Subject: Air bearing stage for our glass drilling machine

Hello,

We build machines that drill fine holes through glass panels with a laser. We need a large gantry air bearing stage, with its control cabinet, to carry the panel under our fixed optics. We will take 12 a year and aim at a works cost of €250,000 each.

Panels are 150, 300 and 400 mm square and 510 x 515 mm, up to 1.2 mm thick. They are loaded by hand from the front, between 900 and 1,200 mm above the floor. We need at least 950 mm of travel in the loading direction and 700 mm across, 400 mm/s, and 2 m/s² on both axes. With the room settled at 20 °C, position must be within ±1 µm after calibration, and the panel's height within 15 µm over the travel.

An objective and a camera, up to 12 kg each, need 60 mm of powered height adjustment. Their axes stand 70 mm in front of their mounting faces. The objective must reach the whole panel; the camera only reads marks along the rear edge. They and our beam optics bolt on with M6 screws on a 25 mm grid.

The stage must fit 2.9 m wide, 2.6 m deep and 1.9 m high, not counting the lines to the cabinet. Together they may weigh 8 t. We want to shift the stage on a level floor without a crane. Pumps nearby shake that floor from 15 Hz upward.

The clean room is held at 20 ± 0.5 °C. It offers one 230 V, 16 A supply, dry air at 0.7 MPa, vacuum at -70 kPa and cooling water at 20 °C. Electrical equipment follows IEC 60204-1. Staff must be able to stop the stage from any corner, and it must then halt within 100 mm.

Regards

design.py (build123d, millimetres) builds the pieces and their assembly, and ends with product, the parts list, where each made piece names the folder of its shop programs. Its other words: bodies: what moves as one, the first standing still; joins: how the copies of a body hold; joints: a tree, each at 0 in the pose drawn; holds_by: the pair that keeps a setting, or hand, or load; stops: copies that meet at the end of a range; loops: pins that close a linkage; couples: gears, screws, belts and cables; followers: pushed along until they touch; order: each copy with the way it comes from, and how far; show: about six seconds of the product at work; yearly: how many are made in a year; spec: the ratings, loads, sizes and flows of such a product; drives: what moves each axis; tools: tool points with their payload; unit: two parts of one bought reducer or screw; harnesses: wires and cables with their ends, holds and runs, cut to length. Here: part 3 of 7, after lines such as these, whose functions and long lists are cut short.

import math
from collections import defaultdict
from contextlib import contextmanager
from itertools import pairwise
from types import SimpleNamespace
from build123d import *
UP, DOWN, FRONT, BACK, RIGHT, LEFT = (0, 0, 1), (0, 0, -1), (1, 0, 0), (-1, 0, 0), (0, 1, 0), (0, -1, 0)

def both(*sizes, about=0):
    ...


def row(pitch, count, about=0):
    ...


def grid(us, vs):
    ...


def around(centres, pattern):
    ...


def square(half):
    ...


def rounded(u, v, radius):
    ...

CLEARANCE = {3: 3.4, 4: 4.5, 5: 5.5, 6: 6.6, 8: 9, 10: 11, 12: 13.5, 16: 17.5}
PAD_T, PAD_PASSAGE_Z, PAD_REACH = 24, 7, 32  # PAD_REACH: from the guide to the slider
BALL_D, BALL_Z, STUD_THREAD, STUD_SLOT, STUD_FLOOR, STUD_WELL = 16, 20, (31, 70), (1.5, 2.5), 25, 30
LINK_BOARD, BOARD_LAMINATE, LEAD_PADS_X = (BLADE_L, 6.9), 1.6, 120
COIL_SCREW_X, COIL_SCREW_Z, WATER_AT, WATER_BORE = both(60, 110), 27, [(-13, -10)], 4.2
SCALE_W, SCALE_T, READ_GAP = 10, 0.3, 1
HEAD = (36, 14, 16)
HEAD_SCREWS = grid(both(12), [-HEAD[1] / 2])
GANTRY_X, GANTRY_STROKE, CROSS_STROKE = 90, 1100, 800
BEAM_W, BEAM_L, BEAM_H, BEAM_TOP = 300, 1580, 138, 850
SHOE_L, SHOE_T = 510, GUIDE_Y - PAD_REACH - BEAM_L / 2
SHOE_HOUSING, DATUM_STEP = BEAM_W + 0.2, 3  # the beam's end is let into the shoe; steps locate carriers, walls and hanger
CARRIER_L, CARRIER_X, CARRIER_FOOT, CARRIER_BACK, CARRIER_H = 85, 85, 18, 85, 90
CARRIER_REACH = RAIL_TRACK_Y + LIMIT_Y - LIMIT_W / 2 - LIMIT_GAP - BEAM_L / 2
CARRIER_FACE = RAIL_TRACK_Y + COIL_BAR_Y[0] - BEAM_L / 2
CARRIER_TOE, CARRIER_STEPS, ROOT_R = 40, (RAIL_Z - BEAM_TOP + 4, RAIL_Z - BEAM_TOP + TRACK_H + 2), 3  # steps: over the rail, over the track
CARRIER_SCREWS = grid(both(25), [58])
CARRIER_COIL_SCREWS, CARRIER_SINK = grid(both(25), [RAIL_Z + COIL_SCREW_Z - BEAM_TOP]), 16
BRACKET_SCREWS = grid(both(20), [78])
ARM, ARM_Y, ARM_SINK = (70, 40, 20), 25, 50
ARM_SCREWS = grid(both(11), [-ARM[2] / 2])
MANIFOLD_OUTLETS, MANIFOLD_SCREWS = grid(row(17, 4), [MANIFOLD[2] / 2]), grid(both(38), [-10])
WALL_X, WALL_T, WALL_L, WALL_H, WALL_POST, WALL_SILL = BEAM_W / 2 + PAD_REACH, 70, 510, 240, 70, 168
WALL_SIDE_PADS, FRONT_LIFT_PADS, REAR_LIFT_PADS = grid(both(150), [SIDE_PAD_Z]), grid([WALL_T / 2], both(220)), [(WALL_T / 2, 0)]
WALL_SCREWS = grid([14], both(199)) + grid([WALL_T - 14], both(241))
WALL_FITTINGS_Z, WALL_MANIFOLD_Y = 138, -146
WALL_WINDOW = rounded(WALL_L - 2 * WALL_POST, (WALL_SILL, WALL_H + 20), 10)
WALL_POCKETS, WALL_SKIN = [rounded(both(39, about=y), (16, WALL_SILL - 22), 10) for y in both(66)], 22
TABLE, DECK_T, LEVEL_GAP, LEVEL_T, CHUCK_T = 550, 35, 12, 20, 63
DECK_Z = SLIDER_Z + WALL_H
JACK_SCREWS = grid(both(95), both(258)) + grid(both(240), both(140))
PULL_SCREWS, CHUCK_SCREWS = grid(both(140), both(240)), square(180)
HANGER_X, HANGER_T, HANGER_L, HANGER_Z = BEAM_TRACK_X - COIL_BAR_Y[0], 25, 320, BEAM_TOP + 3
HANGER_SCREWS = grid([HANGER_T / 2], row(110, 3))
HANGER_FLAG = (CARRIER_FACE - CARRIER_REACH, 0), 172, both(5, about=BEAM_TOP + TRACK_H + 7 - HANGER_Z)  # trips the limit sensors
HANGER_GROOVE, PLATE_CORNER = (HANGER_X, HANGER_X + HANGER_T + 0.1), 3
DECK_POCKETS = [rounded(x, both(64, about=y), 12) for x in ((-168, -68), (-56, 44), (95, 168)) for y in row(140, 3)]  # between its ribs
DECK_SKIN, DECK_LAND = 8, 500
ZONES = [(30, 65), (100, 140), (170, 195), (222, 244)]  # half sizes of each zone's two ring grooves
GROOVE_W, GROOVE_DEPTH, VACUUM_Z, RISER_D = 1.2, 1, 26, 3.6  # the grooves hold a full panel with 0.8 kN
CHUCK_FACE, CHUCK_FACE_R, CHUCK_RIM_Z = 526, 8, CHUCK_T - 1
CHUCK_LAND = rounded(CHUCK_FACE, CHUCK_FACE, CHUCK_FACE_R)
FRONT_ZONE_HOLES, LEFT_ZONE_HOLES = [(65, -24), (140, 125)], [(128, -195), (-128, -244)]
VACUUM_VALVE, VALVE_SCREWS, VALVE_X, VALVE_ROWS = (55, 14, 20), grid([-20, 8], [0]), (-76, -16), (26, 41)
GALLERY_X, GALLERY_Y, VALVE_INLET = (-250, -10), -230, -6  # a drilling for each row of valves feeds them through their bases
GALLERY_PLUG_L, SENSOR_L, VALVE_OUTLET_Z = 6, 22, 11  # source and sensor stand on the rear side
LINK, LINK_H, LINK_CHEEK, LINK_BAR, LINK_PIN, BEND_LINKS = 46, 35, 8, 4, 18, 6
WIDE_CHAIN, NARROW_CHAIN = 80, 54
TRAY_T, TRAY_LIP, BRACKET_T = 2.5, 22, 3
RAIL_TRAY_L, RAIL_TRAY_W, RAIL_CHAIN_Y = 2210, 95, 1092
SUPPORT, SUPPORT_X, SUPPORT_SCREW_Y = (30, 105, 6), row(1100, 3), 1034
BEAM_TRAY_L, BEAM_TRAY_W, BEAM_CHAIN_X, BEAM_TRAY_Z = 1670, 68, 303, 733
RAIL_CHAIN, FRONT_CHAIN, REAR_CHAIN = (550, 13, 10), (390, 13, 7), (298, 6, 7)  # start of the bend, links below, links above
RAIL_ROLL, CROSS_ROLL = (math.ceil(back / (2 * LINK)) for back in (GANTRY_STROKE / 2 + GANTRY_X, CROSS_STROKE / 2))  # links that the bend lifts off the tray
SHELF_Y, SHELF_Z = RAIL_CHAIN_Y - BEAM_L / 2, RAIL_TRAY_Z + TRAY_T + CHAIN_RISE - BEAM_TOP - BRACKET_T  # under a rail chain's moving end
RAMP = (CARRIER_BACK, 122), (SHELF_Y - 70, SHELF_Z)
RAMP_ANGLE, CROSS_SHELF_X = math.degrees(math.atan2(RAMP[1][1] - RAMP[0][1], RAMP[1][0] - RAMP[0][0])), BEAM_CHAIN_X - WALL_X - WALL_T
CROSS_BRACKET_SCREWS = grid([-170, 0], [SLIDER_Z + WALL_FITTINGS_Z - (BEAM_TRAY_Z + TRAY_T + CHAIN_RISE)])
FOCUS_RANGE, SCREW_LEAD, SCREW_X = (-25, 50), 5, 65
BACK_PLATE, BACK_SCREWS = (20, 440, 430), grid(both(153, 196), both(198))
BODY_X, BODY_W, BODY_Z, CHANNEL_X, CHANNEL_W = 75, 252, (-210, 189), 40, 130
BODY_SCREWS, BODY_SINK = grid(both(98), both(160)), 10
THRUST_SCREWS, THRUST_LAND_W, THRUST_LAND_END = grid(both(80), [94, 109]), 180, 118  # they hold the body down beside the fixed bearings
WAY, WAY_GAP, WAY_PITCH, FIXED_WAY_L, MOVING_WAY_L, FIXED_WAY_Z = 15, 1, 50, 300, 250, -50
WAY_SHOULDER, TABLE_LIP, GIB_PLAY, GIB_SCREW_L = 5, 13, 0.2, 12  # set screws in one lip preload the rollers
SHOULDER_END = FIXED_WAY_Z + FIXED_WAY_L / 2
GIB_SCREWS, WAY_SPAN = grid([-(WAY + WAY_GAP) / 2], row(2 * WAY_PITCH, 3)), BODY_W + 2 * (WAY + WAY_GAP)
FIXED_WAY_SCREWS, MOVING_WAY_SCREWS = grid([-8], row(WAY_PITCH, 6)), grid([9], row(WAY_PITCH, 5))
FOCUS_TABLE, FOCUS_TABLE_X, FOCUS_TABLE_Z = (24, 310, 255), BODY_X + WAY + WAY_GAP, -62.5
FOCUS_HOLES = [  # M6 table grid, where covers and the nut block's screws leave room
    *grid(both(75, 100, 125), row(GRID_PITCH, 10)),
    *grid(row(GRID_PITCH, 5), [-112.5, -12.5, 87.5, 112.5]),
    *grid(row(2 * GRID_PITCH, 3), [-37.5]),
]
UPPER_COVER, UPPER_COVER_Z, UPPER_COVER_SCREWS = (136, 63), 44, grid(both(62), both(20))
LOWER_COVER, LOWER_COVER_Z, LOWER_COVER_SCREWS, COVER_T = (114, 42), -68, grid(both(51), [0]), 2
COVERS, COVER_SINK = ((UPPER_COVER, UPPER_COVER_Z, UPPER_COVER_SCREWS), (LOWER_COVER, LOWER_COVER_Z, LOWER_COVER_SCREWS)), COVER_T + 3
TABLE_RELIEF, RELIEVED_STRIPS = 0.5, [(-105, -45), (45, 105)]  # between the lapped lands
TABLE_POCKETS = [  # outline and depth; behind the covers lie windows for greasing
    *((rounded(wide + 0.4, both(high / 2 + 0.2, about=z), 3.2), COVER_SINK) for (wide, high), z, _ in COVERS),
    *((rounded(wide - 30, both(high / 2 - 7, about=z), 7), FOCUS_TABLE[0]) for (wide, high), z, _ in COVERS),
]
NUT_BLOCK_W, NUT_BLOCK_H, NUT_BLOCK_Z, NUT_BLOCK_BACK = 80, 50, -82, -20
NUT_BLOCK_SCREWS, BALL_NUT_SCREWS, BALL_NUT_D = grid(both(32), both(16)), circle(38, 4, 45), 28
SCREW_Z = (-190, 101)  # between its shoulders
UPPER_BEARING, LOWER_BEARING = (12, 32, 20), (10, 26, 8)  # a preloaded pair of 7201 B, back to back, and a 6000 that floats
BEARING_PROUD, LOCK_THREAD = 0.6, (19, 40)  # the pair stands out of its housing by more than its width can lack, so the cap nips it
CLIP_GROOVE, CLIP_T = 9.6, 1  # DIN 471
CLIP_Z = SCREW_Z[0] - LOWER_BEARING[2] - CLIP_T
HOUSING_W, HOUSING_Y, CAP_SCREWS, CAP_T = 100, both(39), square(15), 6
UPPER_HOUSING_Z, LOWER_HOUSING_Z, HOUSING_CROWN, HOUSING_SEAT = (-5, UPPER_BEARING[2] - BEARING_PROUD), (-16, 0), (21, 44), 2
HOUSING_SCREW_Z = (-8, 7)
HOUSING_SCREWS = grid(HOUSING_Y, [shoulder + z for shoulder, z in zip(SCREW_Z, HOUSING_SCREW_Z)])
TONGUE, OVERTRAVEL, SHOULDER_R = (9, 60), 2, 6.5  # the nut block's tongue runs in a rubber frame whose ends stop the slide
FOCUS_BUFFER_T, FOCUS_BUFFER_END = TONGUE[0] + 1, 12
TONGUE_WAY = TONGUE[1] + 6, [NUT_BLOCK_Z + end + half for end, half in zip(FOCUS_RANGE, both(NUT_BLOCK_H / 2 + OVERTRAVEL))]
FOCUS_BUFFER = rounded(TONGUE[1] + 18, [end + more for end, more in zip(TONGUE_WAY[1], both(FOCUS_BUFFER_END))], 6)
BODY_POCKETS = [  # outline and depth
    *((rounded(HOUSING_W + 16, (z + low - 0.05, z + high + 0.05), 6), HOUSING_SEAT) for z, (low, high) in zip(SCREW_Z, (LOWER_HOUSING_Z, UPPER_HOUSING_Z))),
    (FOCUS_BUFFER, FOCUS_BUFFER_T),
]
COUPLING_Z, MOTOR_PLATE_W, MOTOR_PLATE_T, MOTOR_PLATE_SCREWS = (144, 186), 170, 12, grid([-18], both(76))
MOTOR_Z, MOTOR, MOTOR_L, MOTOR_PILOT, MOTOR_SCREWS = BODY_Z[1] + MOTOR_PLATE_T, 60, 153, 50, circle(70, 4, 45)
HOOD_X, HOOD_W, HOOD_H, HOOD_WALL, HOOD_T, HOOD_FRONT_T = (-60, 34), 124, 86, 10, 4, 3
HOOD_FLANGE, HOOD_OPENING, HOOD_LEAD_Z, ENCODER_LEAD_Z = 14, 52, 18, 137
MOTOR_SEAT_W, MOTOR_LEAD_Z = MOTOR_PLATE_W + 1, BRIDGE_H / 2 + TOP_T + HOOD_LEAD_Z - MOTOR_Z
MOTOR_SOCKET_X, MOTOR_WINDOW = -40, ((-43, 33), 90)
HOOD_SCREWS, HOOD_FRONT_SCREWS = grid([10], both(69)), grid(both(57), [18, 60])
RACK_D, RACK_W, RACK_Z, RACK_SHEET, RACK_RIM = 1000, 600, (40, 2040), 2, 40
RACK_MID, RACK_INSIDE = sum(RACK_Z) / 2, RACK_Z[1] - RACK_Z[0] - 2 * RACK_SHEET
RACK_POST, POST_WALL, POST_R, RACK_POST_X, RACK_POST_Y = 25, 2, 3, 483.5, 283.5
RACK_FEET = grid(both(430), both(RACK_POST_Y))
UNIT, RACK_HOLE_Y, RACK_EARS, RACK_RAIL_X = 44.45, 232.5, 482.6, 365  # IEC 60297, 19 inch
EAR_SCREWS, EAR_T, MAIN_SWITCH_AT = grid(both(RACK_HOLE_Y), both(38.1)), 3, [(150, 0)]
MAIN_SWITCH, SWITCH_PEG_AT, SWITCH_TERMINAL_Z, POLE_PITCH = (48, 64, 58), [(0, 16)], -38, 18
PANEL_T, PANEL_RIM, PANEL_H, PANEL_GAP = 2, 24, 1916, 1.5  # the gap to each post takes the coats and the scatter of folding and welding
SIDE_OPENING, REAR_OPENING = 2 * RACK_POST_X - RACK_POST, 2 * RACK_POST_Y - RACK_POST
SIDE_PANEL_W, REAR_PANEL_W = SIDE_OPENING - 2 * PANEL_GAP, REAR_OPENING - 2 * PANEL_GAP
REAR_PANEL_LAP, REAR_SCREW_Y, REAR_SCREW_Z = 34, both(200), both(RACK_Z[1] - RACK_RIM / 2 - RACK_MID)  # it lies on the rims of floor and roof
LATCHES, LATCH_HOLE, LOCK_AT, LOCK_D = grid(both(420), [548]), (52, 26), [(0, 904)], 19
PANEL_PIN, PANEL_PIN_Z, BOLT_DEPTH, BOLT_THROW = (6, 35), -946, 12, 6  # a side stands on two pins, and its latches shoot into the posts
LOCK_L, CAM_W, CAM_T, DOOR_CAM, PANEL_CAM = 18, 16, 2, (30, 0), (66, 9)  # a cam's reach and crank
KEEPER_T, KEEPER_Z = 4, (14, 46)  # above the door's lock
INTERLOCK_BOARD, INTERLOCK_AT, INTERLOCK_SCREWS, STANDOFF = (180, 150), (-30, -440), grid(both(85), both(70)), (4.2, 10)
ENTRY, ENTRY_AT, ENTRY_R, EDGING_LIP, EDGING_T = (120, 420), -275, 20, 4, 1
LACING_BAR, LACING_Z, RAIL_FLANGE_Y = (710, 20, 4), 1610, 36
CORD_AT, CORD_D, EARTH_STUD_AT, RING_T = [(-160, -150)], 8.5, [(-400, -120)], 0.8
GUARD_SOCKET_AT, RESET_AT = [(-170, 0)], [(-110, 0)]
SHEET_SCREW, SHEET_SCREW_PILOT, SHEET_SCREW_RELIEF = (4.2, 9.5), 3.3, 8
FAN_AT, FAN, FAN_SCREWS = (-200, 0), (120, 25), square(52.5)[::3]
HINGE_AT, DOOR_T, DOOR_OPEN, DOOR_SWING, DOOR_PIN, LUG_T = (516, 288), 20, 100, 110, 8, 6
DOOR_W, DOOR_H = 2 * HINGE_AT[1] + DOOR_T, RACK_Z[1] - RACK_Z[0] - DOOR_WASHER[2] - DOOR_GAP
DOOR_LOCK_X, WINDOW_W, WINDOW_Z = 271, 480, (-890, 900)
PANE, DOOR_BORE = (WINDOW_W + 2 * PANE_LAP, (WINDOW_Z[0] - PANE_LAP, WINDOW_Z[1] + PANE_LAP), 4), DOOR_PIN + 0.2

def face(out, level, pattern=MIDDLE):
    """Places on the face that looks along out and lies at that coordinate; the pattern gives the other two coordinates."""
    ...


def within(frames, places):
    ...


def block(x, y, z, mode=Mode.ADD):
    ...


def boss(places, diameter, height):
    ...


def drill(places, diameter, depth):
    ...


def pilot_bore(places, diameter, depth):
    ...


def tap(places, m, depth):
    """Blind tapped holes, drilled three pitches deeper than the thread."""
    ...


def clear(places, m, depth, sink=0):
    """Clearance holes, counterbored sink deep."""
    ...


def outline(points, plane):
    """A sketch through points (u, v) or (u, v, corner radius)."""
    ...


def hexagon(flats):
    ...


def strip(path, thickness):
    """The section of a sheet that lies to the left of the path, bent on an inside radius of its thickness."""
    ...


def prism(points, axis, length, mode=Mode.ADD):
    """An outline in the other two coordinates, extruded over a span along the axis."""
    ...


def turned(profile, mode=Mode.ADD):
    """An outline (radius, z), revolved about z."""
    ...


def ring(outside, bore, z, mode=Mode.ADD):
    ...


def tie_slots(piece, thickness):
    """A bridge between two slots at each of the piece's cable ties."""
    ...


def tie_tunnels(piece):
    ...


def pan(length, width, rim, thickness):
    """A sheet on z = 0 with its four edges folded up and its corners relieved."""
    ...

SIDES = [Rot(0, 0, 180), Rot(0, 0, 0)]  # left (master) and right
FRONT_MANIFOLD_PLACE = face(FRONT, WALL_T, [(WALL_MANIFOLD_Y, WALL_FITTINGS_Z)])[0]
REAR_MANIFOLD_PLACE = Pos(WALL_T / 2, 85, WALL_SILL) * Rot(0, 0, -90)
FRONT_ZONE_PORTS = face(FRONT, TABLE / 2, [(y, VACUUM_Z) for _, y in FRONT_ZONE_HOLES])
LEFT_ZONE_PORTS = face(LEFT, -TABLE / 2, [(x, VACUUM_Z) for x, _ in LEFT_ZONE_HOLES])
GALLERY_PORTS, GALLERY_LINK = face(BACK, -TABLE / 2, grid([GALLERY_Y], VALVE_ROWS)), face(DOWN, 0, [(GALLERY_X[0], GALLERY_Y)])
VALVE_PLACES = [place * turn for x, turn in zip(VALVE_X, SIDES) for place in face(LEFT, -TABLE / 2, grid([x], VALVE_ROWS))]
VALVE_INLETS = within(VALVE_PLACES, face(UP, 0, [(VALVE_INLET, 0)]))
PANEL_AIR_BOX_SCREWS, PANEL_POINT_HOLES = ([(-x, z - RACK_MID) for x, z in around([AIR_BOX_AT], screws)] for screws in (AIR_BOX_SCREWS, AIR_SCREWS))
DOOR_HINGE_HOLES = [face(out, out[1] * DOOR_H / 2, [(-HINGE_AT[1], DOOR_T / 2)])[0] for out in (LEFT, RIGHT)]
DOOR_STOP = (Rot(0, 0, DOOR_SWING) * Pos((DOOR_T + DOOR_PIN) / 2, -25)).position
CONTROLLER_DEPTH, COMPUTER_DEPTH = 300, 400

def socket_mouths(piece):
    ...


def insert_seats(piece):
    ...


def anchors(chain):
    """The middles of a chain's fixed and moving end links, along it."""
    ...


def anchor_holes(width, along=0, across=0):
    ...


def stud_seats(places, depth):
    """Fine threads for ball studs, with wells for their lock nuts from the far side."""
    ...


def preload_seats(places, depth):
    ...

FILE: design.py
def make_coil_carrier():
    """It hooks over the shoe's edge and reaches over the rail's to the coil bar; its lip trips the limit sensors."""
    edge, rail, track = SHOE_T + PAD_REACH - 8, *CARRIER_STEPS
    with BuildPart() as part:
        prism([(CARRIER_TOE, 0), (SHOE_T, 0), (SHOE_T, -DATUM_STEP), (edge, -DATUM_STEP), (edge, rail), (CARRIER_FACE, rail), (CARRIER_FACE, track),
               (CARRIER_REACH, track), (CARRIER_REACH, CARRIER_H), (CARRIER_BACK, CARRIER_H), (CARRIER_BACK, CARRIER_FOOT, ROOT_R),
               (CARRIER_TOE, CARRIER_FOOT)], "x", CARRIER_L)
        clear(face(UP, CARRIER_FOOT, CARRIER_SCREWS), 8, CARRIER_FOOT)
        clear(face(LEFT, CARRIER_BACK, CARRIER_COIL_SCREWS), 5, CARRIER_FACE - CARRIER_BACK, sink=CARRIER_SINK)
        tap(face(LEFT, CARRIER_BACK, BRACKET_SCREWS), 6, 12)
    return part.part


def make_tray_arm():
    with BuildPart() as part:
        block((0, ARM[0]), ARM[1], (-ARM[2], 0))
        clear(face(FRONT, ARM[0], ARM_SCREWS), 6, ARM[0], sink=ARM_SINK)
        tap(face(UP, 0, [(BEAM_CHAIN_X - SHOE_L / 2, 0)]), 5, 12)
    return part.part


# ======== Carriage and chuck


def wall_features(chain, manifold):
    """The beam lies beyond -x."""
    block((0, WALL_T), WALL_L, (0, WALL_H))
    prism(WALL_WINDOW, "x", (0, WALL_T), Mode.SUBTRACT)
    for pocket in WALL_POCKETS:
        prism(pocket, "x", (0, WALL_T - WALL_SKIN), Mode.SUBTRACT)
    tap(face(UP, WALL_H, WALL_SCREWS), 8, 18)
    tap(face(FRONT, WALL_T, [(anchors(chain)[1] + y, WALL_FITTINGS_Z) for y, _ in CROSS_BRACKET_SCREWS]), 6, 12)
    tap(within([manifold], face(UP, 0, MANIFOLD_SCREWS)), 4, 11)


def make_front_wall():
    with BuildPart() as part:
        wall_features(FRONT_CHAIN, FRONT_MANIFOLD_PLACE)
        stud_seats(face(DOWN, 0, FRONT_LIFT_PADS), WALL_H)
        stud_seats(face(BACK, 0, WALL_SIDE_PADS), WALL_T)
        tie_tunnels("Front wall")
    return part.part


def make_rear_wall():
    with BuildPart() as part:
        wall_features(REAR_CHAIN, REAR_MANIFOLD_PLACE)
        stud_seats(face(DOWN, 0, REAR_LIFT_PADS), WALL_H)
        preload_seats(face(BACK, 0, WALL_SIDE_PADS), WALL_T)
        tie_tunnels("Rear wall")
    return part.part


def make_carriage_deck():
    with BuildPart() as part:
        block(TABLE, TABLE, (0, DECK_T))
        chamfer(part.edges().filter_by(Axis.Z), PLATE_CORNER)
        block(2 * WALL_X, DECK_LAND, (-DATUM_STEP, 0))
        block(HANGER_GROOVE, DECK_LAND, (-DATUM_STEP, 0), Mode.SUBTRACT)
        for pocket in DECK_POCKETS:
            prism(pocket, "z", (DECK_SKIN, DECK_T), Mode.SUBTRACT)
        clear(within([turn * Pos(WALL_X, 0) for turn in SIDES], face(UP, DECK_T, WALL_SCREWS)), 8, DECK_T, sink=10)
        clear(face(UP, DECK_T, around([(HANGER_X, 0)], HANGER_SCREWS)), 8, DECK_T, sink=10)
        clear(face(DOWN, -DATUM_STEP, PULL_SCREWS), 8, DECK_T + DATUM_STEP, sink=10 + DATUM_STEP)
        drill(face(DOWN, 0, JACK_SCREWS), 8, DECK_T)
        for turn, pads in zip(SIDES, (REAR_LIFT_PADS, FRONT_LIFT_PADS)):  # ways to the lift studs
            drill(within([turn * Pos(WALL_X, 0)], face(UP, DECK_T, pads)), STUD_WELL, DECK_T)
        tie_tunnels("Carriage deck")
    return part.part


def make_coil_hanger():
    height = DECK_Z - HANGER_Z
    with BuildPart() as part:
        block((0, HANGER_T), HANGER_L, (0, height))
        block(*HANGER_FLAG)
        tap(face(UP, height, HANGER_SCREWS), 8, 18)
        clear(face(FRONT, HANGER_T, grid(COIL_SCREW_X, [BEAM_TOP + COIL_SCREW_Z - HANGER_Z])), 5, HANGER_T, sink=9)
        tap(face(FRONT, HANGER_T, [(x, BEAM_TOP + READ_GAP - y - HANGER_Z) for x, y in HEAD_SCREWS]), 3, 7)
        tie_tunnels("Coil hanger")
    return part.part


def make_levelling_plate():
    with BuildPart() as part:
        block(TABLE, TABLE, (0, LEVEL_T))
        chamfer(part.edges().filter_by(Axis.Z), PLATE_CORNER)
        clear(face(DOWN, 0, CHUCK_SCREWS), 8, LEVEL_T, sink=10)
        drill(face(DOWN, 0, PULL_SCREWS), 8, LEVEL_T)
        tie_tunnels("Levelling plate")
    return part.part


def ring_groove(half):
    return rounded(2 * half + GROOVE_W, 2 * half + GROOVE_W, 6 + GROOVE_W), rounded(2 * half - GROOVE_W, 2 * half - GROOVE_W, 6)


def straight_grooves():
    """Four between the two rings of each zone."""
    reaches = [(side * inner, side * outer) for inner, outer in ZONES for side in (-1, 1)]
    return [rounded(*sizes, 0.4 * GROOVE_W) for reach in reaches for sizes in ((reach, GROOVE_W), (GROOVE_W, reach))]


def make_chuck():
    """Its lapped land has four nested zones, each two open ring grooves with cross grooves between them and its own drilling to the side."""
    top = Plane.XY.offset(CHUCK_T)
    with BuildPart() as part:
        block(TABLE, TABLE, (0, CHUCK_RIM_Z))
        chamfer(part.edges().filter_by(Axis.Z), PLATE_CORNER)
        prism(CHUCK_LAND, "z", (CHUCK_RIM_Z, CHUCK_T))
        for outer, inner in [ring_groove(half) for zone in ZONES for half in zone]:
            extrude(outline(outer, top) - outline(inner, top), GROOVE_DEPTH, dir=DOWN, mode=Mode.SUBTRACT)
        for groove in straight_grooves():
            prism(groove, "z", (CHUCK_T - GROOVE_DEPTH, CHUCK_T), Mode.SUBTRACT)
        for port, hole in zip(FRONT_ZONE_PORTS + LEFT_ZONE_PORTS, FRONT_ZONE_HOLES + LEFT_ZONE_HOLES):
            drill([port], 4.2, math.dist(tuple(port.position)[:2], hole) + 4)
            drill(face(UP, CHUCK_T, [hole]), RISER_D, CHUCK_T - VACUUM_Z)
        drill(GALLERY_PORTS, 4.2, TABLE / 2 + GALLERY_X[1])
        drill(GALLERY_LINK, 4.2, VALVE_ROWS[1] + 4)
        drill(FRONT_ZONE_PORTS + LEFT_ZONE_PORTS + GALLERY_PORTS, 5, 6)
        drill(GALLERY_LINK, 5, GALLERY_PLUG_L + 2)
        drill(VALVE_INLETS, 2.8, TABLE / 2 + GALLERY_Y)
        tap(within(VALVE_PLACES, face(UP, 0, VALVE_SCREWS)), 3, 7)
        tap(face(DOWN, 0, CHUCK_SCREWS), 8, 18)
        insert_seats("Chuck")
    return part.part


def make_vacuum_valve():
    length, width, height = VACUUM_VALVE
    with BuildPart() as part:
        prism(rounded(length, width, 2), "z", (0, height))
        clear(face(UP, height, VALVE_SCREWS), 3, height)
        drill(face(DOWN, 0, [(VALVE_INLET, 0)]), 2.8, 6)  # source, through its gasket
        drill(face(FRONT, length / 2, [(0, VALVE_OUTLET_Z)]), 4, 12)  # push-in port to the zone
        socket_mouths("Vacuum valve")
    return part.part


def make_vacuum_sensor():
    with BuildPart() as part:
        boss(face(DOWN, 0), 5, 4)
        prism(hexagon(10), "z", (0, 5))
        boss(face(UP, 0), 10, SENSOR_L)
        drill(face(DOWN, -4), 1.5, 8)
    return part.part


# ======== Cable chains, trays and brackets


def chain_link(width, anchor=False):
    """Pins at the origin, eyes one pitch along x; an anchor is screwed down through its cheeks."""
    inside, step, outside = width / 2 - LINK_CHEEK, (width - LINK_CHEEK) / 2, width / 2
    with BuildPart() as part:
        block((9, LINK - 9), (inside, outside), LINK_H)
        drill(face(RIGHT, outside, grid([0, LINK], [0])), LINK_H + 0.6, LINK_CHEEK)
        for x, low, high in ((0, inside, step - 0.05), (LINK, step + 0.05, outside)):
            boss(face(RIGHT, low, [(x, 0)]), LINK_H - 0.4, high - low)
            block((LINK / 2, abs(x - 9)), (low, high), LINK_H)
        boss(face(RIGHT, inside), LINK_PIN - 0.1, LINK_CHEEK)
        drill(face(RIGHT, outside, [(LINK, 0)]), LINK_PIN, LINK_CHEEK)
        mirror(about=Plane.XZ)
        for side in (-1, 1):
            block(both(9, about=LINK / 2), 2 * step, (side * (LINK_H / 2 - LINK_BAR), side * LINK_H / 2))
        if anchor:
            clear(face(UP, LINK_H / 2, anchor_holes(width, LINK / 2)), 4, LINK_H)
    return part.part


def chain_tail(width, count):
    link, pins = chain_link(width), grid(range(0, count * LINK, LINK), [0])
    with BuildPart() as part:
        with Locations(*pins):
            add(link)
        for out in (LEFT, RIGHT):
            boss(face(out, out[1] * (width / 2 - LINK_CHEEK), pins[1:]), LINK_PIN, LINK_CHEEK)
    return part.part


def make_wide_chain_tail():
    return chain_tail(WIDE_CHAIN, RAIL_CHAIN[1] - RAIL_ROLL - 1)


def make_narrow_chain_tail():
    return chain_tail(NARROW_CHAIN, FRONT_CHAIN[1] - CROSS_ROLL - 1)


def make_wide_chain_link():
    return chain_link(WIDE_CHAIN)


def make_wide_chain_anchor():
    return chain_link(WIDE_CHAIN, anchor=True)


def make_narrow_chain_link():
    return chain_link(NARROW_CHAIN)


def make_narrow_chain_anchor():
    return chain_link(NARROW_CHAIN, anchor=True)


def tray_channel(length, width):
    prism(strip([(-width / 2, TRAY_LIP), (-width / 2, 0), (width / 2, 0), (width / 2, TRAY_LIP)], TRAY_T), "x", length)
    prism([(-length / 2, 0), (length / 2, 0), (length / 2, TRAY_LIP, 16), (-length / 2, TRAY_LIP, 16)], "y", width, Mode.INTERSECT)


def make_rail_tray():
    with BuildPart() as part:
        tray_channel(RAIL_TRAY_L, RAIL_TRAY_W)
        drill(face(DOWN, 0, anchor_holes(WIDE_CHAIN, anchors(RAIL_CHAIN)[0])), 4, TRAY_T)
        tie_slots("Rail tray", TRAY_T)
    return part.part


def make_tie_mount(size, height):
    wall = (height - 2) / 2
    with BuildPart() as part:
        prism(rounded(size, size, 3), "z", (0, wall))
        block(0.4 * size, size / 2, (0, height))
        block(size, size / 4, (wall, height - wall), Mode.SUBTRACT)
    return part.part


def make_tray_support():
    with BuildPart() as part:
        block(SUPPORT[0], (-9, SUPPORT[1] - 9), (0, SUPPORT[2]))
        clear(face(UP, SUPPORT[2]), 6, SUPPORT[2])
    return part.part


def make_beam_tray():
    with BuildPart() as part:
        tray_channel(BEAM_TRAY_L, BEAM_TRAY_W)
        for chain in (FRONT_CHAIN, REAR_CHAIN):
            drill(face(DOWN, 0, anchor_holes(NARROW_CHAIN, anchors(chain)[0])), 4, TRAY_T)
        clear(face(DOWN, 0, grid(both(BEAM_L / 2 + ARM_Y), [0])), 5, TRAY_T)
        tie_slots("Beam tray", TRAY_T)
    return part.part


def make_right_chain_bracket():
    """From the back of the front coil carrier, over the track, to under the chain's moving end."""
    anchor = anchors(RAIL_CHAIN)[1] - GANTRY_X - CARRIER_X
    with BuildPart() as part:
        prism(strip([(CARRIER_BACK, 66), *RAMP, (SHELF_Y + 48, SHELF_Z)], BRACKET_T), "x", (anchor - 45, 30))
        clear(face(RIGHT, CARRIER_BACK, BRACKET_SCREWS), 6, BRACKET_T)
        drill(face(DOWN, SHELF_Z, anchor_holes(WIDE_CHAIN, anchor, SHELF_Y)), 4, BRACKET_T)
        tie_slots("Right chain bracket", BRACKET_T)
    return part.part


def make_left_chain_bracket():
    right = make_right_chain_bracket()
    with BuildPart() as part:
        mirror(right, about=Plane.XZ)
    return part.part


def make_cross_chain_bracket():
    """The chain's moving end lies on its shelf, at y = 0."""
    skirt = CROSS_SHELF_X + 36
    with BuildPart() as part:
        prism(strip([(skirt, -44), (skirt, 0), (0, 0), (0, -68)], BRACKET_T), "y", (-186, LINK / 2 - 3))
        prism(rounded((skirt - 2.5 * BRACKET_T, skirt + 5), (-76, LINK), 1), "z", (-44, 0), Mode.SUBTRACT)
        clear(face(BACK, 0, CROSS_BRACKET_SCREWS), 6, BRACKET_T)
        drill(face(UP, 0, [(x, y) for y, x in anchor_holes(NARROW_CHAIN, 0, CROSS_SHELF_X)]), 4, BRACKET_T)
        tie_slots("Cross chain bracket", BRACKET_T)
    return part.part


# ======== Focus slides

HEAD_POST_AT = (-FOCUS_TABLE[1] / 2 - READ_GAP - HEAD[1] / 2, -112)
FOCUS_SCALE_Z = HEAD_POST_AT[1] - sum(FOCUS_RANGE) / 2 - FOCUS_TABLE_Z  # the head reads its middle at half stroke
HEAD_POST_L = FOCUS_TABLE_X + (FOCUS_TABLE[0] - HEAD[2]) / 2 - BACK_PLATE[0]
HEAD_POST_SCREWS = grid([0], both(12))


def make_focus_back_plate():
    thickness = BACK_PLATE[0]
    with BuildPart() as part:
        block((0, thickness), *BACK_PLATE[1:])
        clear(face(FRONT, thickness, BACK_SCREWS), 8, thickness, sink=8)
        drill(face(FRONT, thickness, BODY_SCREWS), 8, thickness)
        drill(face(FRONT, thickness, THRUST_SCREWS), 6, thickness)
        clear(face(BACK, 0, around([HEAD_POST_AT], HEAD_POST_SCREWS)), 4, thickness, sink=5)
    return part.part

def make_focus_body():
    """The fixed ways lie against its shoulders; the bearing housings are let into its channel."""
    back, top = BACK_PLATE[0], BODY_X + WAY_SHOULDER
    with BuildPart() as part:
        block((back, BODY_X), BODY_W, (BODY_Z[0], BACK_PLATE[2] / 2))
        block((BODY_X, top), BODY_W - 2 * WAY, (BODY_Z[0], SHOULDER_END))
        block((BODY_X, top), THRUST_LAND_W, (SHOULDER_END, THRUST_LAND_END))
        block((back, BODY_X), MOTOR_SEAT_W, (BODY_Z[1], BACK_PLATE[2] / 2), Mode.SUBTRACT)
        block((CHANNEL_X, top), CHANNEL_W, BODY_Z, Mode.SUBTRACT)
        for points, depth in BODY_POCKETS:
            prism(points, "x", (CHANNEL_X - depth, CHANNEL_X), Mode.SUBTRACT)
        clear(face(FRONT, top, BODY_SCREWS), 8, top - back, sink=BODY_SINK + WAY_SHOULDER)
        clear(face(FRONT, top, THRUST_SCREWS), 6, top - back)
        tap(face(FRONT, BODY_X, [(side * (BODY_W / 2 + y), FIXED_WAY_Z + z) for side in (-1, 1) for y, z in FIXED_WAY_SCREWS]), 5, 13)
        drill(face(FRONT, CHANNEL_X, HOUSING_SCREWS), 6, CHANNEL_X - back)
        tap(face(UP, BODY_Z[1], around([(SCREW_X, 0)], MOTOR_PLATE_SCREWS)), 6, 15)
    return part.part


def make_focus_buffer():
    sheet = (CHANNEL_X - FOCUS_BUFFER_T, CHANNEL_X)
    with BuildPart() as part:
        prism(FOCUS_BUFFER, "x", sheet)
        prism(rounded(*TONGUE_WAY, 2), "x", sheet, Mode.SUBTRACT)
    return part.part


def make_fixed_way():
    middle = (WAY + WAY_GAP) / 2
    with BuildPart() as part:
        prism([(0, -WAY), (WAY, -WAY), (WAY, 0), (middle + 5, 0), (middle, 5), (middle - 5, 0), (0, 0)], "z", FIXED_WAY_L)
        clear(face(FRONT, WAY, FIXED_WAY_SCREWS), 5, WAY, sink=6)
    return part.part


def make_moving_way():
    middle, gap, far = (WAY + WAY_GAP) / 2, WAY_GAP, WAY + WAY_GAP
    with BuildPart() as part:
        prism([(gap, gap), (middle - 4.05, gap), (middle, 5.05), (middle + 4.05, gap), (far, gap), (far, far), (gap, far)], "z", MOVING_WAY_L)
        drill(face(FRONT, far, MOVING_WAY_SCREWS), 6, WAY)
    return part.part


TABLE_WAY_SCREWS = [(side * (BODY_W / 2 + y), z) for side in (-1, 1) for y, z in MOVING_WAY_SCREWS]
KEY_HOLES, KEY_HOLE_D = grid(both(BODY_W / 2 + FIXED_WAY_SCREWS[0][0]), row(WAY_PITCH, 5)), 9  # a key reaches the fixed ways' screws through them
TABLE_NUT_SCREWS = around([(0, NUT_BLOCK_Z - FOCUS_TABLE_Z)], NUT_BLOCK_SCREWS)


def make_focus_table():
    thickness, width, height = FOCUS_TABLE
    with BuildPart() as part:
        block((-TABLE_LIP, thickness), width, height)
        block((-TABLE_LIP, 0), (-WAY_SPAN / 2, WAY_SPAN / 2 + GIB_PLAY), height, Mode.SUBTRACT)
        drill(face(RIGHT, width / 2, GIB_SCREWS), 5, (width - WAY_SPAN) / 2)
        for y in RELIEVED_STRIPS:
            block((thickness - TABLE_RELIEF, thickness), y, height, Mode.SUBTRACT)
        for points, depth in TABLE_POCKETS:
            prism(points, "x", (thickness - depth, thickness), Mode.SUBTRACT)
        for _, z, screws in COVERS:
            tap(face(FRONT, thickness - COVER_SINK, around([(0, z)], screws)), 3, 8)
        clear(face(FRONT, thickness, TABLE_WAY_SCREWS + TABLE_NUT_SCREWS), 6, thickness, sink=9)
        drill(face(FRONT, thickness, KEY_HOLES), KEY_HOLE_D, thickness)
        tap(face(FRONT, thickness, FOCUS_HOLES), 6, 12)
    return part.part


def table_cover(size, screws):
    with BuildPart() as part:
        prism(rounded(*size, 3), "z", (0, COVER_T))
        clear(face(UP, COVER_T, screws), 3, COVER_T)
    return part.part


def make_upper_table_cover():
    return table_cover(UPPER_COVER, UPPER_COVER_SCREWS)


def make_lower_table_cover():
    return table_cover(LOWER_COVER, LOWER_COVER_SCREWS)


def tee(levels, wide, narrow):
    """An outline that steps in from its foot to its tip along x, with the cutter's radius at the shoulders."""
    foot, shoulder, tip = levels
    half = [(foot, wide / 2), (shoulder, wide / 2), (shoulder, narrow / 2, SHOULDER_R), (tip, narrow / 2)]
    return half + [(x, -y, *radius) for x, y, *radius in half[::-1]]


def make_nut_block():
    front = FOCUS_TABLE_X - SCREW_X
    with BuildPart() as part:
        prism(tee((front, NUT_BLOCK_BACK, CHANNEL_X - TONGUE[0] - SCREW_X), NUT_BLOCK_W, TONGUE[1]), "z", NUT_BLOCK_H)
        pilot_bore(face(UP, NUT_BLOCK_H / 2), BALL_NUT_D, NUT_BLOCK_H)
        tap(face(UP, NUT_BLOCK_H / 2, BALL_NUT_SCREWS), 5, 12)
        tap(face(FRONT, front, NUT_BLOCK_SCREWS), 6, 12)
    return part.part


def make_ball_nut():
    with BuildPart() as part:
        boss(face(UP, 0), 48, 10)
        block(40, 50, (0, 10), Mode.INTERSECT)
        boss(face(DOWN, 0), BALL_NUT_D - 0.05, 40)
        drill(face(UP, 10), 16.1, 50)
        clear(face(UP, 10, BALL_NUT_SCREWS), 5, 10)
    return part.part


def make_ball_screw():
    (low, high), step = SCREW_Z, SCREW_Z[1] + LOCK_THREAD[1]
    with BuildPart() as part:
        turned([(0, low - 11), (5, low - 11), (5, low), (8, low), (8, high), (6, high), (6, step), (5, step), (5, high + 59), (0, high + 59)])
        ring(12, CLIP_GROOVE, (CLIP_Z - 0.1, CLIP_Z + CLIP_T), Mode.SUBTRACT)
    return part.part


def make_circlip():
    with BuildPart() as part:
        ring(13.4, CLIP_GROOVE, (0, CLIP_T))
        block((0, 7), 1.5, (0, CLIP_T), Mode.SUBTRACT)
    return part.part


def bearing_housing(z, screw_z):
    floor = CHANNEL_X - HOUSING_SEAT - SCREW_X
    prism(tee((floor, 0, HOUSING_CROWN[0]), HOUSING_W, HOUSING_CROWN[1]), "z", z)
    clear(face(FRONT, 0, grid(HOUSING_Y, [screw_z])), 6, -floor)


def make_upper_bearing_housing():
    outside, (low, top) = UPPER_BEARING[1], UPPER_HOUSING_Z
    with BuildPart() as part:
        bearing_housing(UPPER_HOUSING_Z, HOUSING_SCREW_Z[1])
        pilot_bore(face(UP, top), outside, top)
        drill(face(UP, 0), outside - 4, -low)
        tap(face(UP, top, CAP_SCREWS), 4, 12)
    return part.part


def make_lower_bearing_housing():
    with BuildPart() as part:
        bearing_housing(LOWER_HOUSING_Z, HOUSING_SCREW_Z[0])
        pilot_bore(face(UP, 0), LOWER_BEARING[1], LOWER_BEARING[2] + 0.5)  # the ring floats as the screw grows
        drill(face(UP, 0), 22, 16)
    return part.part


def make_bearing_cap():
    with BuildPart() as part:
        prism(rounded(42, 42, 3), "z", (0, CAP_T))
        drill(face(UP, CAP_T), UPPER_BEARING[1] - 4, CAP_T)
        clear(face(UP, CAP_T, CAP_SCREWS), 4, CAP_T)
    return part.part


def make_inner_ring(size):
    with BuildPart() as part:
        ring(size[0] + 5.1, size[0], (0, size[2]))
    return part.part


def make_outer_ring(size):
    with BuildPart() as part:
        ring(size[1], size[0] + 5.2, (0, size[2]))
    return part.part


def make_bearing_lock_nut():
    with BuildPart() as part:
        prism(hexagon(19), "z", (11, 19))
        boss(face(UP, 0), 16, 11)
        drill(face(DOWN, 0), 12, 19)
    return part.part


def make_coupling():
    length = COUPLING_Z[1] - COUPLING_Z[0]
    with BuildPart() as part:
        ring(34, 10, (0, length))
        drill(face(UP, length), 14, length / 2)
        for z in both(6, about=length / 2):
            ring(34, 28, both(1, about=z), Mode.SUBTRACT)
    return part.part


def make_motor_plate():
    with BuildPart() as part:
        block((BACK_PLATE[0] - SCREW_X, 34), MOTOR_PLATE_W, (0, MOTOR_PLATE_T))
        pilot_bore(face(UP, MOTOR_PLATE_T), MOTOR_PILOT, MOTOR_PLATE_T)
        drill(face(UP, MOTOR_PLATE_T, MOTOR_SCREWS), 5, MOTOR_PLATE_T)
        clear(face(UP, MOTOR_PLATE_T, MOTOR_PLATE_SCREWS), 6, MOTOR_PLATE_T)
    return part.part


def make_focus_motor_case():
    with BuildPart() as part:
        prism(rounded(MOTOR, MOTOR, 4), "z", (0, 112))
        drill(face(UP, 112, square(MOTOR / 2 - 3)), 18, 104)
        turned([(0, 112), (22, 112), (22, MOTOR_L - 6), (25, MOTOR_L - 6), (25, MOTOR_L), (0, MOTOR_L)])
        boss(face(DOWN, 0), MOTOR_PILOT - 0.05, 3)
        boss(face(BACK, 0, [(0, MOTOR_LEAD_Z)]), 17, -MOTOR_SOCKET_X)
        boss(face(BACK, 0, [(0, ENCODER_LEAD_Z)]), 9, 24)
        drill(face(DOWN, -3), 14.1, 33)
        clear(face(UP, 8, MOTOR_SCREWS), 5, 8)
    return part.part


def make_focus_motor_shaft():
    with BuildPart() as part:
        boss(face(UP, -30), 14, 59.9)
    return part.part


def make_motor_hood():
    back, front = HOOD_X
    with BuildPart() as part:
        block(HOOD_X, HOOD_W, (0, HOOD_H))
        block(HOOD_X, HOOD_W + 2 * HOOD_FLANGE, (0, HOOD_T))
        block(HOOD_X, HOOD_W - 2 * HOOD_WALL, (0, HOOD_H - HOOD_T), Mode.SUBTRACT)
        drill(face(UP, HOOD_H), HOOD_OPENING, HOOD_T)
        clear(face(UP, HOOD_T, HOOD_SCREWS), 5, HOOD_T)
        tap(face(FRONT, front, HOOD_FRONT_SCREWS) + face(BACK, back, HOOD_FRONT_SCREWS), 3, 7)
    return part.part


def make_hood_front():
    with BuildPart() as part:
        block(HOOD_W, (0, HOOD_H), (0, HOOD_FRONT_T))
        clear(face(UP, HOOD_FRONT_T, HOOD_FRONT_SCREWS), 3, HOOD_FRONT_T)
    return part.part


def make_hood_back():
    with BuildPart() as part:
        add(make_hood_front())
        drill(face(UP, HOOD_FRONT_T, [(0, HOOD_LEAD_Z)]), 26, HOOD_FRONT_T)  # cable way
    return part.part


def make_readhead_post():
    with BuildPart() as part:
        block((0, HEAD_POST_L), HEAD[1], HEAD[0])
        tap(face(BACK, 0, HEAD_POST_SCREWS), 4, 12)
        tap(face(FRONT, HEAD_POST_L, HEAD_POST_SCREWS), 3, 7)
    return part.part


# ======== Control rack and air box


def entry_outline(more=0):
    """The opening in the rack's floor for cables and cooling air."""
    return rounded(both(ENTRY[0] / 2 + more, about=ENTRY_AT), ENTRY[1] + 2 * more, ENTRY_R + more)


def make_entry_edging():
    with BuildPart() as part:
        prism(entry_outline(EDGING_LIP), "z", (-EDGING_T, RACK_SHEET + EDGING_T))
        prism(entry_outline(EDGING_LIP), "z", (0, RACK_SHEET), Mode.SUBTRACT)
        prism(entry_outline(), "z", (0, RACK_SHEET))
        prism(entry_outline(-EDGING_T), "z", (-EDGING_T, RACK_SHEET + EDGING_T), Mode.SUBTRACT)
    return part.part


def rack_pan():
    pan(RACK_D, RACK_W, RACK_RIM, RACK_SHEET)
    drill(face(BACK, -RACK_D / 2, grid(REAR_SCREW_Y, [RACK_RIM / 2])), SHEET_SCREW_PILOT, RACK_SHEET)


def make_rack_floor():
    with BuildPart() as part:
        rack_pan()
        prism(entry_outline(), "z", (0, RACK_SHEET), Mode.SUBTRACT)
        drill(face(DOWN, 0, CORD_AT), 16.2, RACK_SHEET)
        drill(face(DOWN, 0, EARTH_STUD_AT), 6, RACK_SHEET)
        clear(face(DOWN, 0, RACK_FEET), 10, RACK_SHEET)
        tie_slots("Rack floor", RACK_SHEET)
    return part.part


def make_rack_roof():
    with BuildPart() as part:
        rack_pan()
        drill(face(DOWN, 0, around([FAN_AT], [p for p in grid(row(12, 9), row(12, 9)) if math.hypot(*p) < 52])), 8, RACK_SHEET)
        clear(face(DOWN, 0, around([FAN_AT], FAN_SCREWS)), 4, RACK_SHEET)
        tie_slots("Rack roof", RACK_SHEET)
    return part.part


def make_rack_post():
    """Either of the faces that look along -x and -y takes a side panel's pin and latch."""
    bore, offset = RACK_POST - 2 * POST_WALL, RACK_W / 2 - BOLT_DEPTH - RACK_POST_Y
    play = (CLEARANCE[PANEL_PIN[0]] - PANEL_PIN[0]) / 2
    with BuildPart() as part:
        prism(rounded(RACK_POST, RACK_POST, POST_R), "z", RACK_INSIDE)
        prism(rounded(bore, bore, POST_R - POST_WALL), "z", RACK_INSIDE, Mode.SUBTRACT)
        for out in (BACK, LEFT):
            drill(face(out, -RACK_POST / 2, [(offset, PANEL_PIN_Z)]), PANEL_PIN[0], RACK_POST)
            clear(face(out, -RACK_POST / 2, [(offset - play, LATCHES[0][1])]), PANEL_PIN[0], POST_WALL)  # the bolt bears on its outer side
    return part.part


def make_rack_rail():
    """Its face lies at x = 0, its row of square holes at y = 0."""
    with BuildPart() as part:
        prism(strip([(0, -7.5), (0, RAIL_FLANGE_Y), (-40, RAIL_FLANGE_Y)], RACK_SHEET), "z", RACK_INSIDE)
        with BuildSketch(Plane.YZ):
            with Locations(*around(grid([0], row(UNIT, 42)), grid([0], row(15.875, 3)))):
                Rectangle(9.5, 9.5)
        extrude(amount=-RACK_SHEET, mode=Mode.SUBTRACT)
        tie_slots("Rack rail", RACK_SHEET)
    return part.part


def make_lacing_bar():
    with BuildPart() as part:
        block(*LACING_BAR[:2], (0, LACING_BAR[2]))
    return part.part


def side_panel():
    """Its upright rims end in forks for the pins; the latches' bolts and the lock's cam pass through its rims."""
    fork, cam = PANEL_PIN[0] / 2 + 0.3, LOCK_L - PANEL_CAM[1] + CAM_T / 2
    with BuildPart() as part:
        pan(SIDE_PANEL_W, PANEL_H, PANEL_RIM, PANEL_T)
        block(SIDE_PANEL_W, (PANEL_T - PANEL_H / 2, PANEL_PIN_Z + PANEL_PIN[0] / 2), both(fork, about=BOLT_DEPTH), Mode.SUBTRACT)
        for x in both(SIDE_PANEL_W / 2):  # the lower rim is cut back to pass the pins
            block(both(PANEL_PIN[1] - RACK_POST, about=x), (-PANEL_H / 2, PANEL_T - PANEL_H / 2), (BOLT_DEPTH - fork - 1, PANEL_RIM), Mode.SUBTRACT)
        clear(face(FRONT, SIDE_PANEL_W / 2, [(LATCHES[0][1], BOLT_DEPTH)]), PANEL_PIN[0], SIDE_PANEL_W)
        block((-CAM_W, PANEL_CAM[0]), (PANEL_H / 2 - PANEL_T, PANEL_H / 2), both(CAM_T, about=cam), Mode.SUBTRACT)
        for x, y in LATCHES:
            block(both(LATCH_HOLE[0] / 2, about=x), both(LATCH_HOLE[1] / 2, about=y), (0, PANEL_T), Mode.SUBTRACT)
        drill(face(DOWN, 0, LOCK_AT), LOCK_D, PANEL_T)
    return part.part


def make_rack_left_panel():
    """The air box lies flat on it, for the points of that box's screws pass through it."""
    with BuildPart() as part:
        add(side_panel())
        clear(face(DOWN, 0, PANEL_AIR_BOX_SCREWS), 4, PANEL_T)
        drill(face(DOWN, 0, PANEL_POINT_HOLES), SHEET_SCREW_RELIEF, PANEL_T)
    return part.part


def make_rack_right_panel():
    return side_panel()


def make_rack_rear_panel():
    """Its upright rims stand free between the posts. Its upper screws pass through slots."""
    half, (low, high) = REAR_PANEL_W / 2, REAR_SCREW_Z
    with BuildPart() as part:
        prism(strip([(-half, PANEL_RIM), (-half, 0), (half, 0), (half, PANEL_RIM)], PANEL_T), "y", PANEL_H)
        prism(rounded(REAR_PANEL_W - 6 * PANEL_T, PANEL_H + 2 * REAR_PANEL_LAP, 5), "z", (0, PANEL_T))
        clear(face(DOWN, 0, grid(REAR_SCREW_Y, [low])), 4, PANEL_T)
        with BuildSketch():
            with Locations(*grid(REAR_SCREW_Y, [high])):
                SlotCenterToCenter(2 * PANEL_GAP, CLEARANCE[4], rotation=90)
            with Locations(*grid(row(110, 4), row(20, 10, -700))):  # vents
                SlotOverall(90, 8)
        extrude(amount=PANEL_T, mode=Mode.SUBTRACT)
    return part.part


def make_panel_latch():
    """Its slider draws the sprung bolt back along -x."""
    (length, width), depth = LATCH_HOLE, BOLT_DEPTH + 4
    with BuildPart() as part:
        prism(rounded(length + 10, width + 8, 2), "z", (-2, 0))
        half = [(width / 2 - 0.1, 0), (width / 2 - 0.1, PANEL_T), (width / 2 + 0.5, PANEL_T), (width / 2 - 0.1, 5), (width / 2 - 0.1, depth)]
        prism(half + [(-y, z) for y, z in half[::-1]], "x", length - 0.2)
        block(length - 4, width - 3, (-2, depth - 2), Mode.SUBTRACT)
        block(14, width - 8, (0, depth - 2))
        boss(face(FRONT, 0, [(0, BOLT_DEPTH)]), PANEL_PIN[0], SIDE_OPENING / 2 + BOLT_THROW - LATCHES[1][0])
    return part.part


def make_panel_lock():
    with BuildPart() as part:
        turned([(0, -3), (13, -3, 2), (13, 0), (LOCK_D / 2, 0), (LOCK_D / 2, LOCK_L), (0, LOCK_L)])
        block(2, 9, (-3, 6), Mode.SUBTRACT)
        drill(face(UP, LOCK_L), 5, 9)
    return part.part


def make_lock_cam(reach, crank):
    """It points along +y, and comes with its screw."""
    with BuildPart() as part:
        path = [(-CAM_W / 2, 0), (15, 0), (15 + crank, -crank), (reach, -crank)] if crank else [(-CAM_W / 2, 0), (reach, 0)]
        prism(strip(path, CAM_T), "x", CAM_W)
        turned([(0, -8), (2.5, -8), (2.5, CAM_T), (4.5, CAM_T), (4.5, CAM_T + 3, 1.5), (0, CAM_T + 3)])
    return part.part


def make_door_keeper():
    """Its x is the rack's; the lock's cam turns up into its slot."""
    cam = HINGE_AT[0] + DOOR_T / 2 - LOCK_L - CAM_T / 2
    with BuildPart() as part:
        prism(rounded((RACK_POST_X - 8, cam + 10), KEEPER_Z, 3), "z", (0, KEEPER_T))
        block((cam - 4, cam + 1.5), (KEEPER_Z[0], DOOR_CAM[0] + 3), (0, KEEPER_T), Mode.SUBTRACT)
    return part.part


def make_lock_nut():
    with BuildPart() as part:
        prism(hexagon(22), "z", (0, 4))
        drill(face(UP, 4), LOCK_D, 4)
    return part.part


def make_rack_foot():
    with BuildPart() as part:
        turned([(0, 0), (25, 0), (25, 8), (9, 16), (9, RACK_Z[0]), (5, RACK_Z[0]), (5, RACK_Z[0] + 20), (0, RACK_Z[0] + 20)])
    return part.part


def make_hinge_lug():
    with BuildPart() as part:
        prism([(-70, -40), (12, -40, 10), (32, 12, 10), (32, 32, 10), (0, 32, 10), (-20, 6), (-70, 6)], "z", (0, LUG_T))
        drill(face(UP, LUG_T, [(0, 0), (DOOR_STOP.X, DOOR_STOP.Y)]), DOOR_PIN, LUG_T)
    return part.part


def make_door_frame():
    with BuildPart() as part:
        pan(DOOR_W, DOOR_H, DOOR_T, RACK_SHEET)
        prism(rounded(WINDOW_W, WINDOW_Z, 5), "z", (0, RACK_SHEET), Mode.SUBTRACT)
        drill(DOOR_HINGE_HOLES, DOOR_BORE, RACK_SHEET)
        drill(face(DOWN, 0, [(DOOR_LOCK_X, 0)]), LOCK_D, RACK_SHEET)
    return part.part


def make_door_pane():
    with BuildPart() as part:
        block(*PANE[:2], (0, PANE[2]))
    return part.part


def make_door_catch():
    with BuildPart() as part:
        block(14, 40, (0, HINGE_AT[0] + DOOR_T / 2 - RACK_SHEET - RACK_POST_X - RACK_POST / 2))
    return part.part


def make_cage_nut():
    with BuildPart() as part:
        block(13, 13, (0, 6))
        block(9.3, 9.3, (0.2 - RACK_SHEET, 0))
        drill(face(UP, 6), 6, 6 + RACK_SHEET)
    return part.part


def rack_front():
    """A front plate two units high, on z = 0."""
    block(RACK_EARS, 2 * UNIT - 0.8, (0, EAR_T))
    clear(face(UP, EAR_T, EAR_SCREWS), 6, EAR_T)


def make_switch_panel():
    with BuildPart() as part:
        rack_front()
        drill(face(UP, EAR_T, MAIN_SWITCH_AT), 22.3, EAR_T)
        drill(face(UP, EAR_T, around(MAIN_SWITCH_AT, SWITCH_PEG_AT)), 3.2, EAR_T)
    return part.part


def make_main_switch():
    """It lies behind the panel, where a peg keeps it from turning. The supply enters its shrouded terminals above, and leaves below."""
    width, height, depth = MAIN_SWITCH
    with BuildPart() as part:
        prism(rounded(width, height, 3), "z", (-depth, 0))
        boss(face(UP, 0, SWITCH_PEG_AT), 3, EAR_T - 0.5)
        drill(face(UP, 0), 22, 15)
        drill(face(DOWN, -depth, grid(row(POLE_PITCH, 2), both(height / 2 - 8))), 7, 12)  # to the terminals' screws
    return part.part


def make_main_switch_handle():
    """A padlock passes through its grip when it is off."""
    with BuildPart() as part:
        turned([(0, -16), (11, -16), (11, 0), (32, 0), (32, 10, 2), (0, 10)])
        prism(rounded(14, 58, 5), "z", (10, 32))
        drill(face(FRONT, 7, [(18, 20)]), 8.5, 14)
    return part.part


def make_interface_panel():
    with BuildPart() as part:
        rack_front()
        drill(face(UP, EAR_T, GUARD_SOCKET_AT), 16.2, EAR_T)
        drill(face(UP, EAR_T, RESET_AT), 22.3, EAR_T)  # IEC 60947-5-1, 22 mm
    return part.part


def make_guard_socket():
    """It takes the door switch of the customer's enclosure, and gives the laser its trigger and two interlock contacts."""
    with BuildPart() as part:
        turned([(0, -12), (8, -12), (8, 0), (7.5, 0), (7.5, 14), (5.5, 14), (5.5, 5), (4, 5), (4, 13), (0, 13)])
        prism(hexagon(19), "z", (0, 3))
    return part.part


def make_reset_button():
    with BuildPart() as part:
        turned([(0, -45), (10, -45), (10, -16), (11, -16), (11, 0), (15, 0), (15, 10, 1), (12, 10), (12, 8), (11, 8), (11, 11, 1), (0, 11)])
    return part.part


def make_interlock_board():
    """It fuses the 24 V, joins the stop switches, guard and air pressure in two loops, and drives the chuck's valves."""
    with BuildPart() as part:
        block(*INTERLOCK_BOARD, (0, BOARD_LAMINATE))
        drill(face(DOWN, 0, INTERLOCK_SCREWS), 3.2, BOARD_LAMINATE)
    return part.part


def rack_case(piece, depth):
    with BuildPart() as part:
        rack_front()
        block(430, 2 * UNIT - 4, (-depth, 0))
        with Locations(*[(x, 0, EAR_T) for x in row(12, 14, 110)]):
            Box(5, 60, 4, mode=Mode.SUBTRACT)
        socket_mouths(piece)
    return part.part


def make_motion_controller():
    return rack_case("Motion controller", CONTROLLER_DEPTH)


def make_rack_computer():
    return rack_case("Rack computer", COMPUTER_DEPTH)
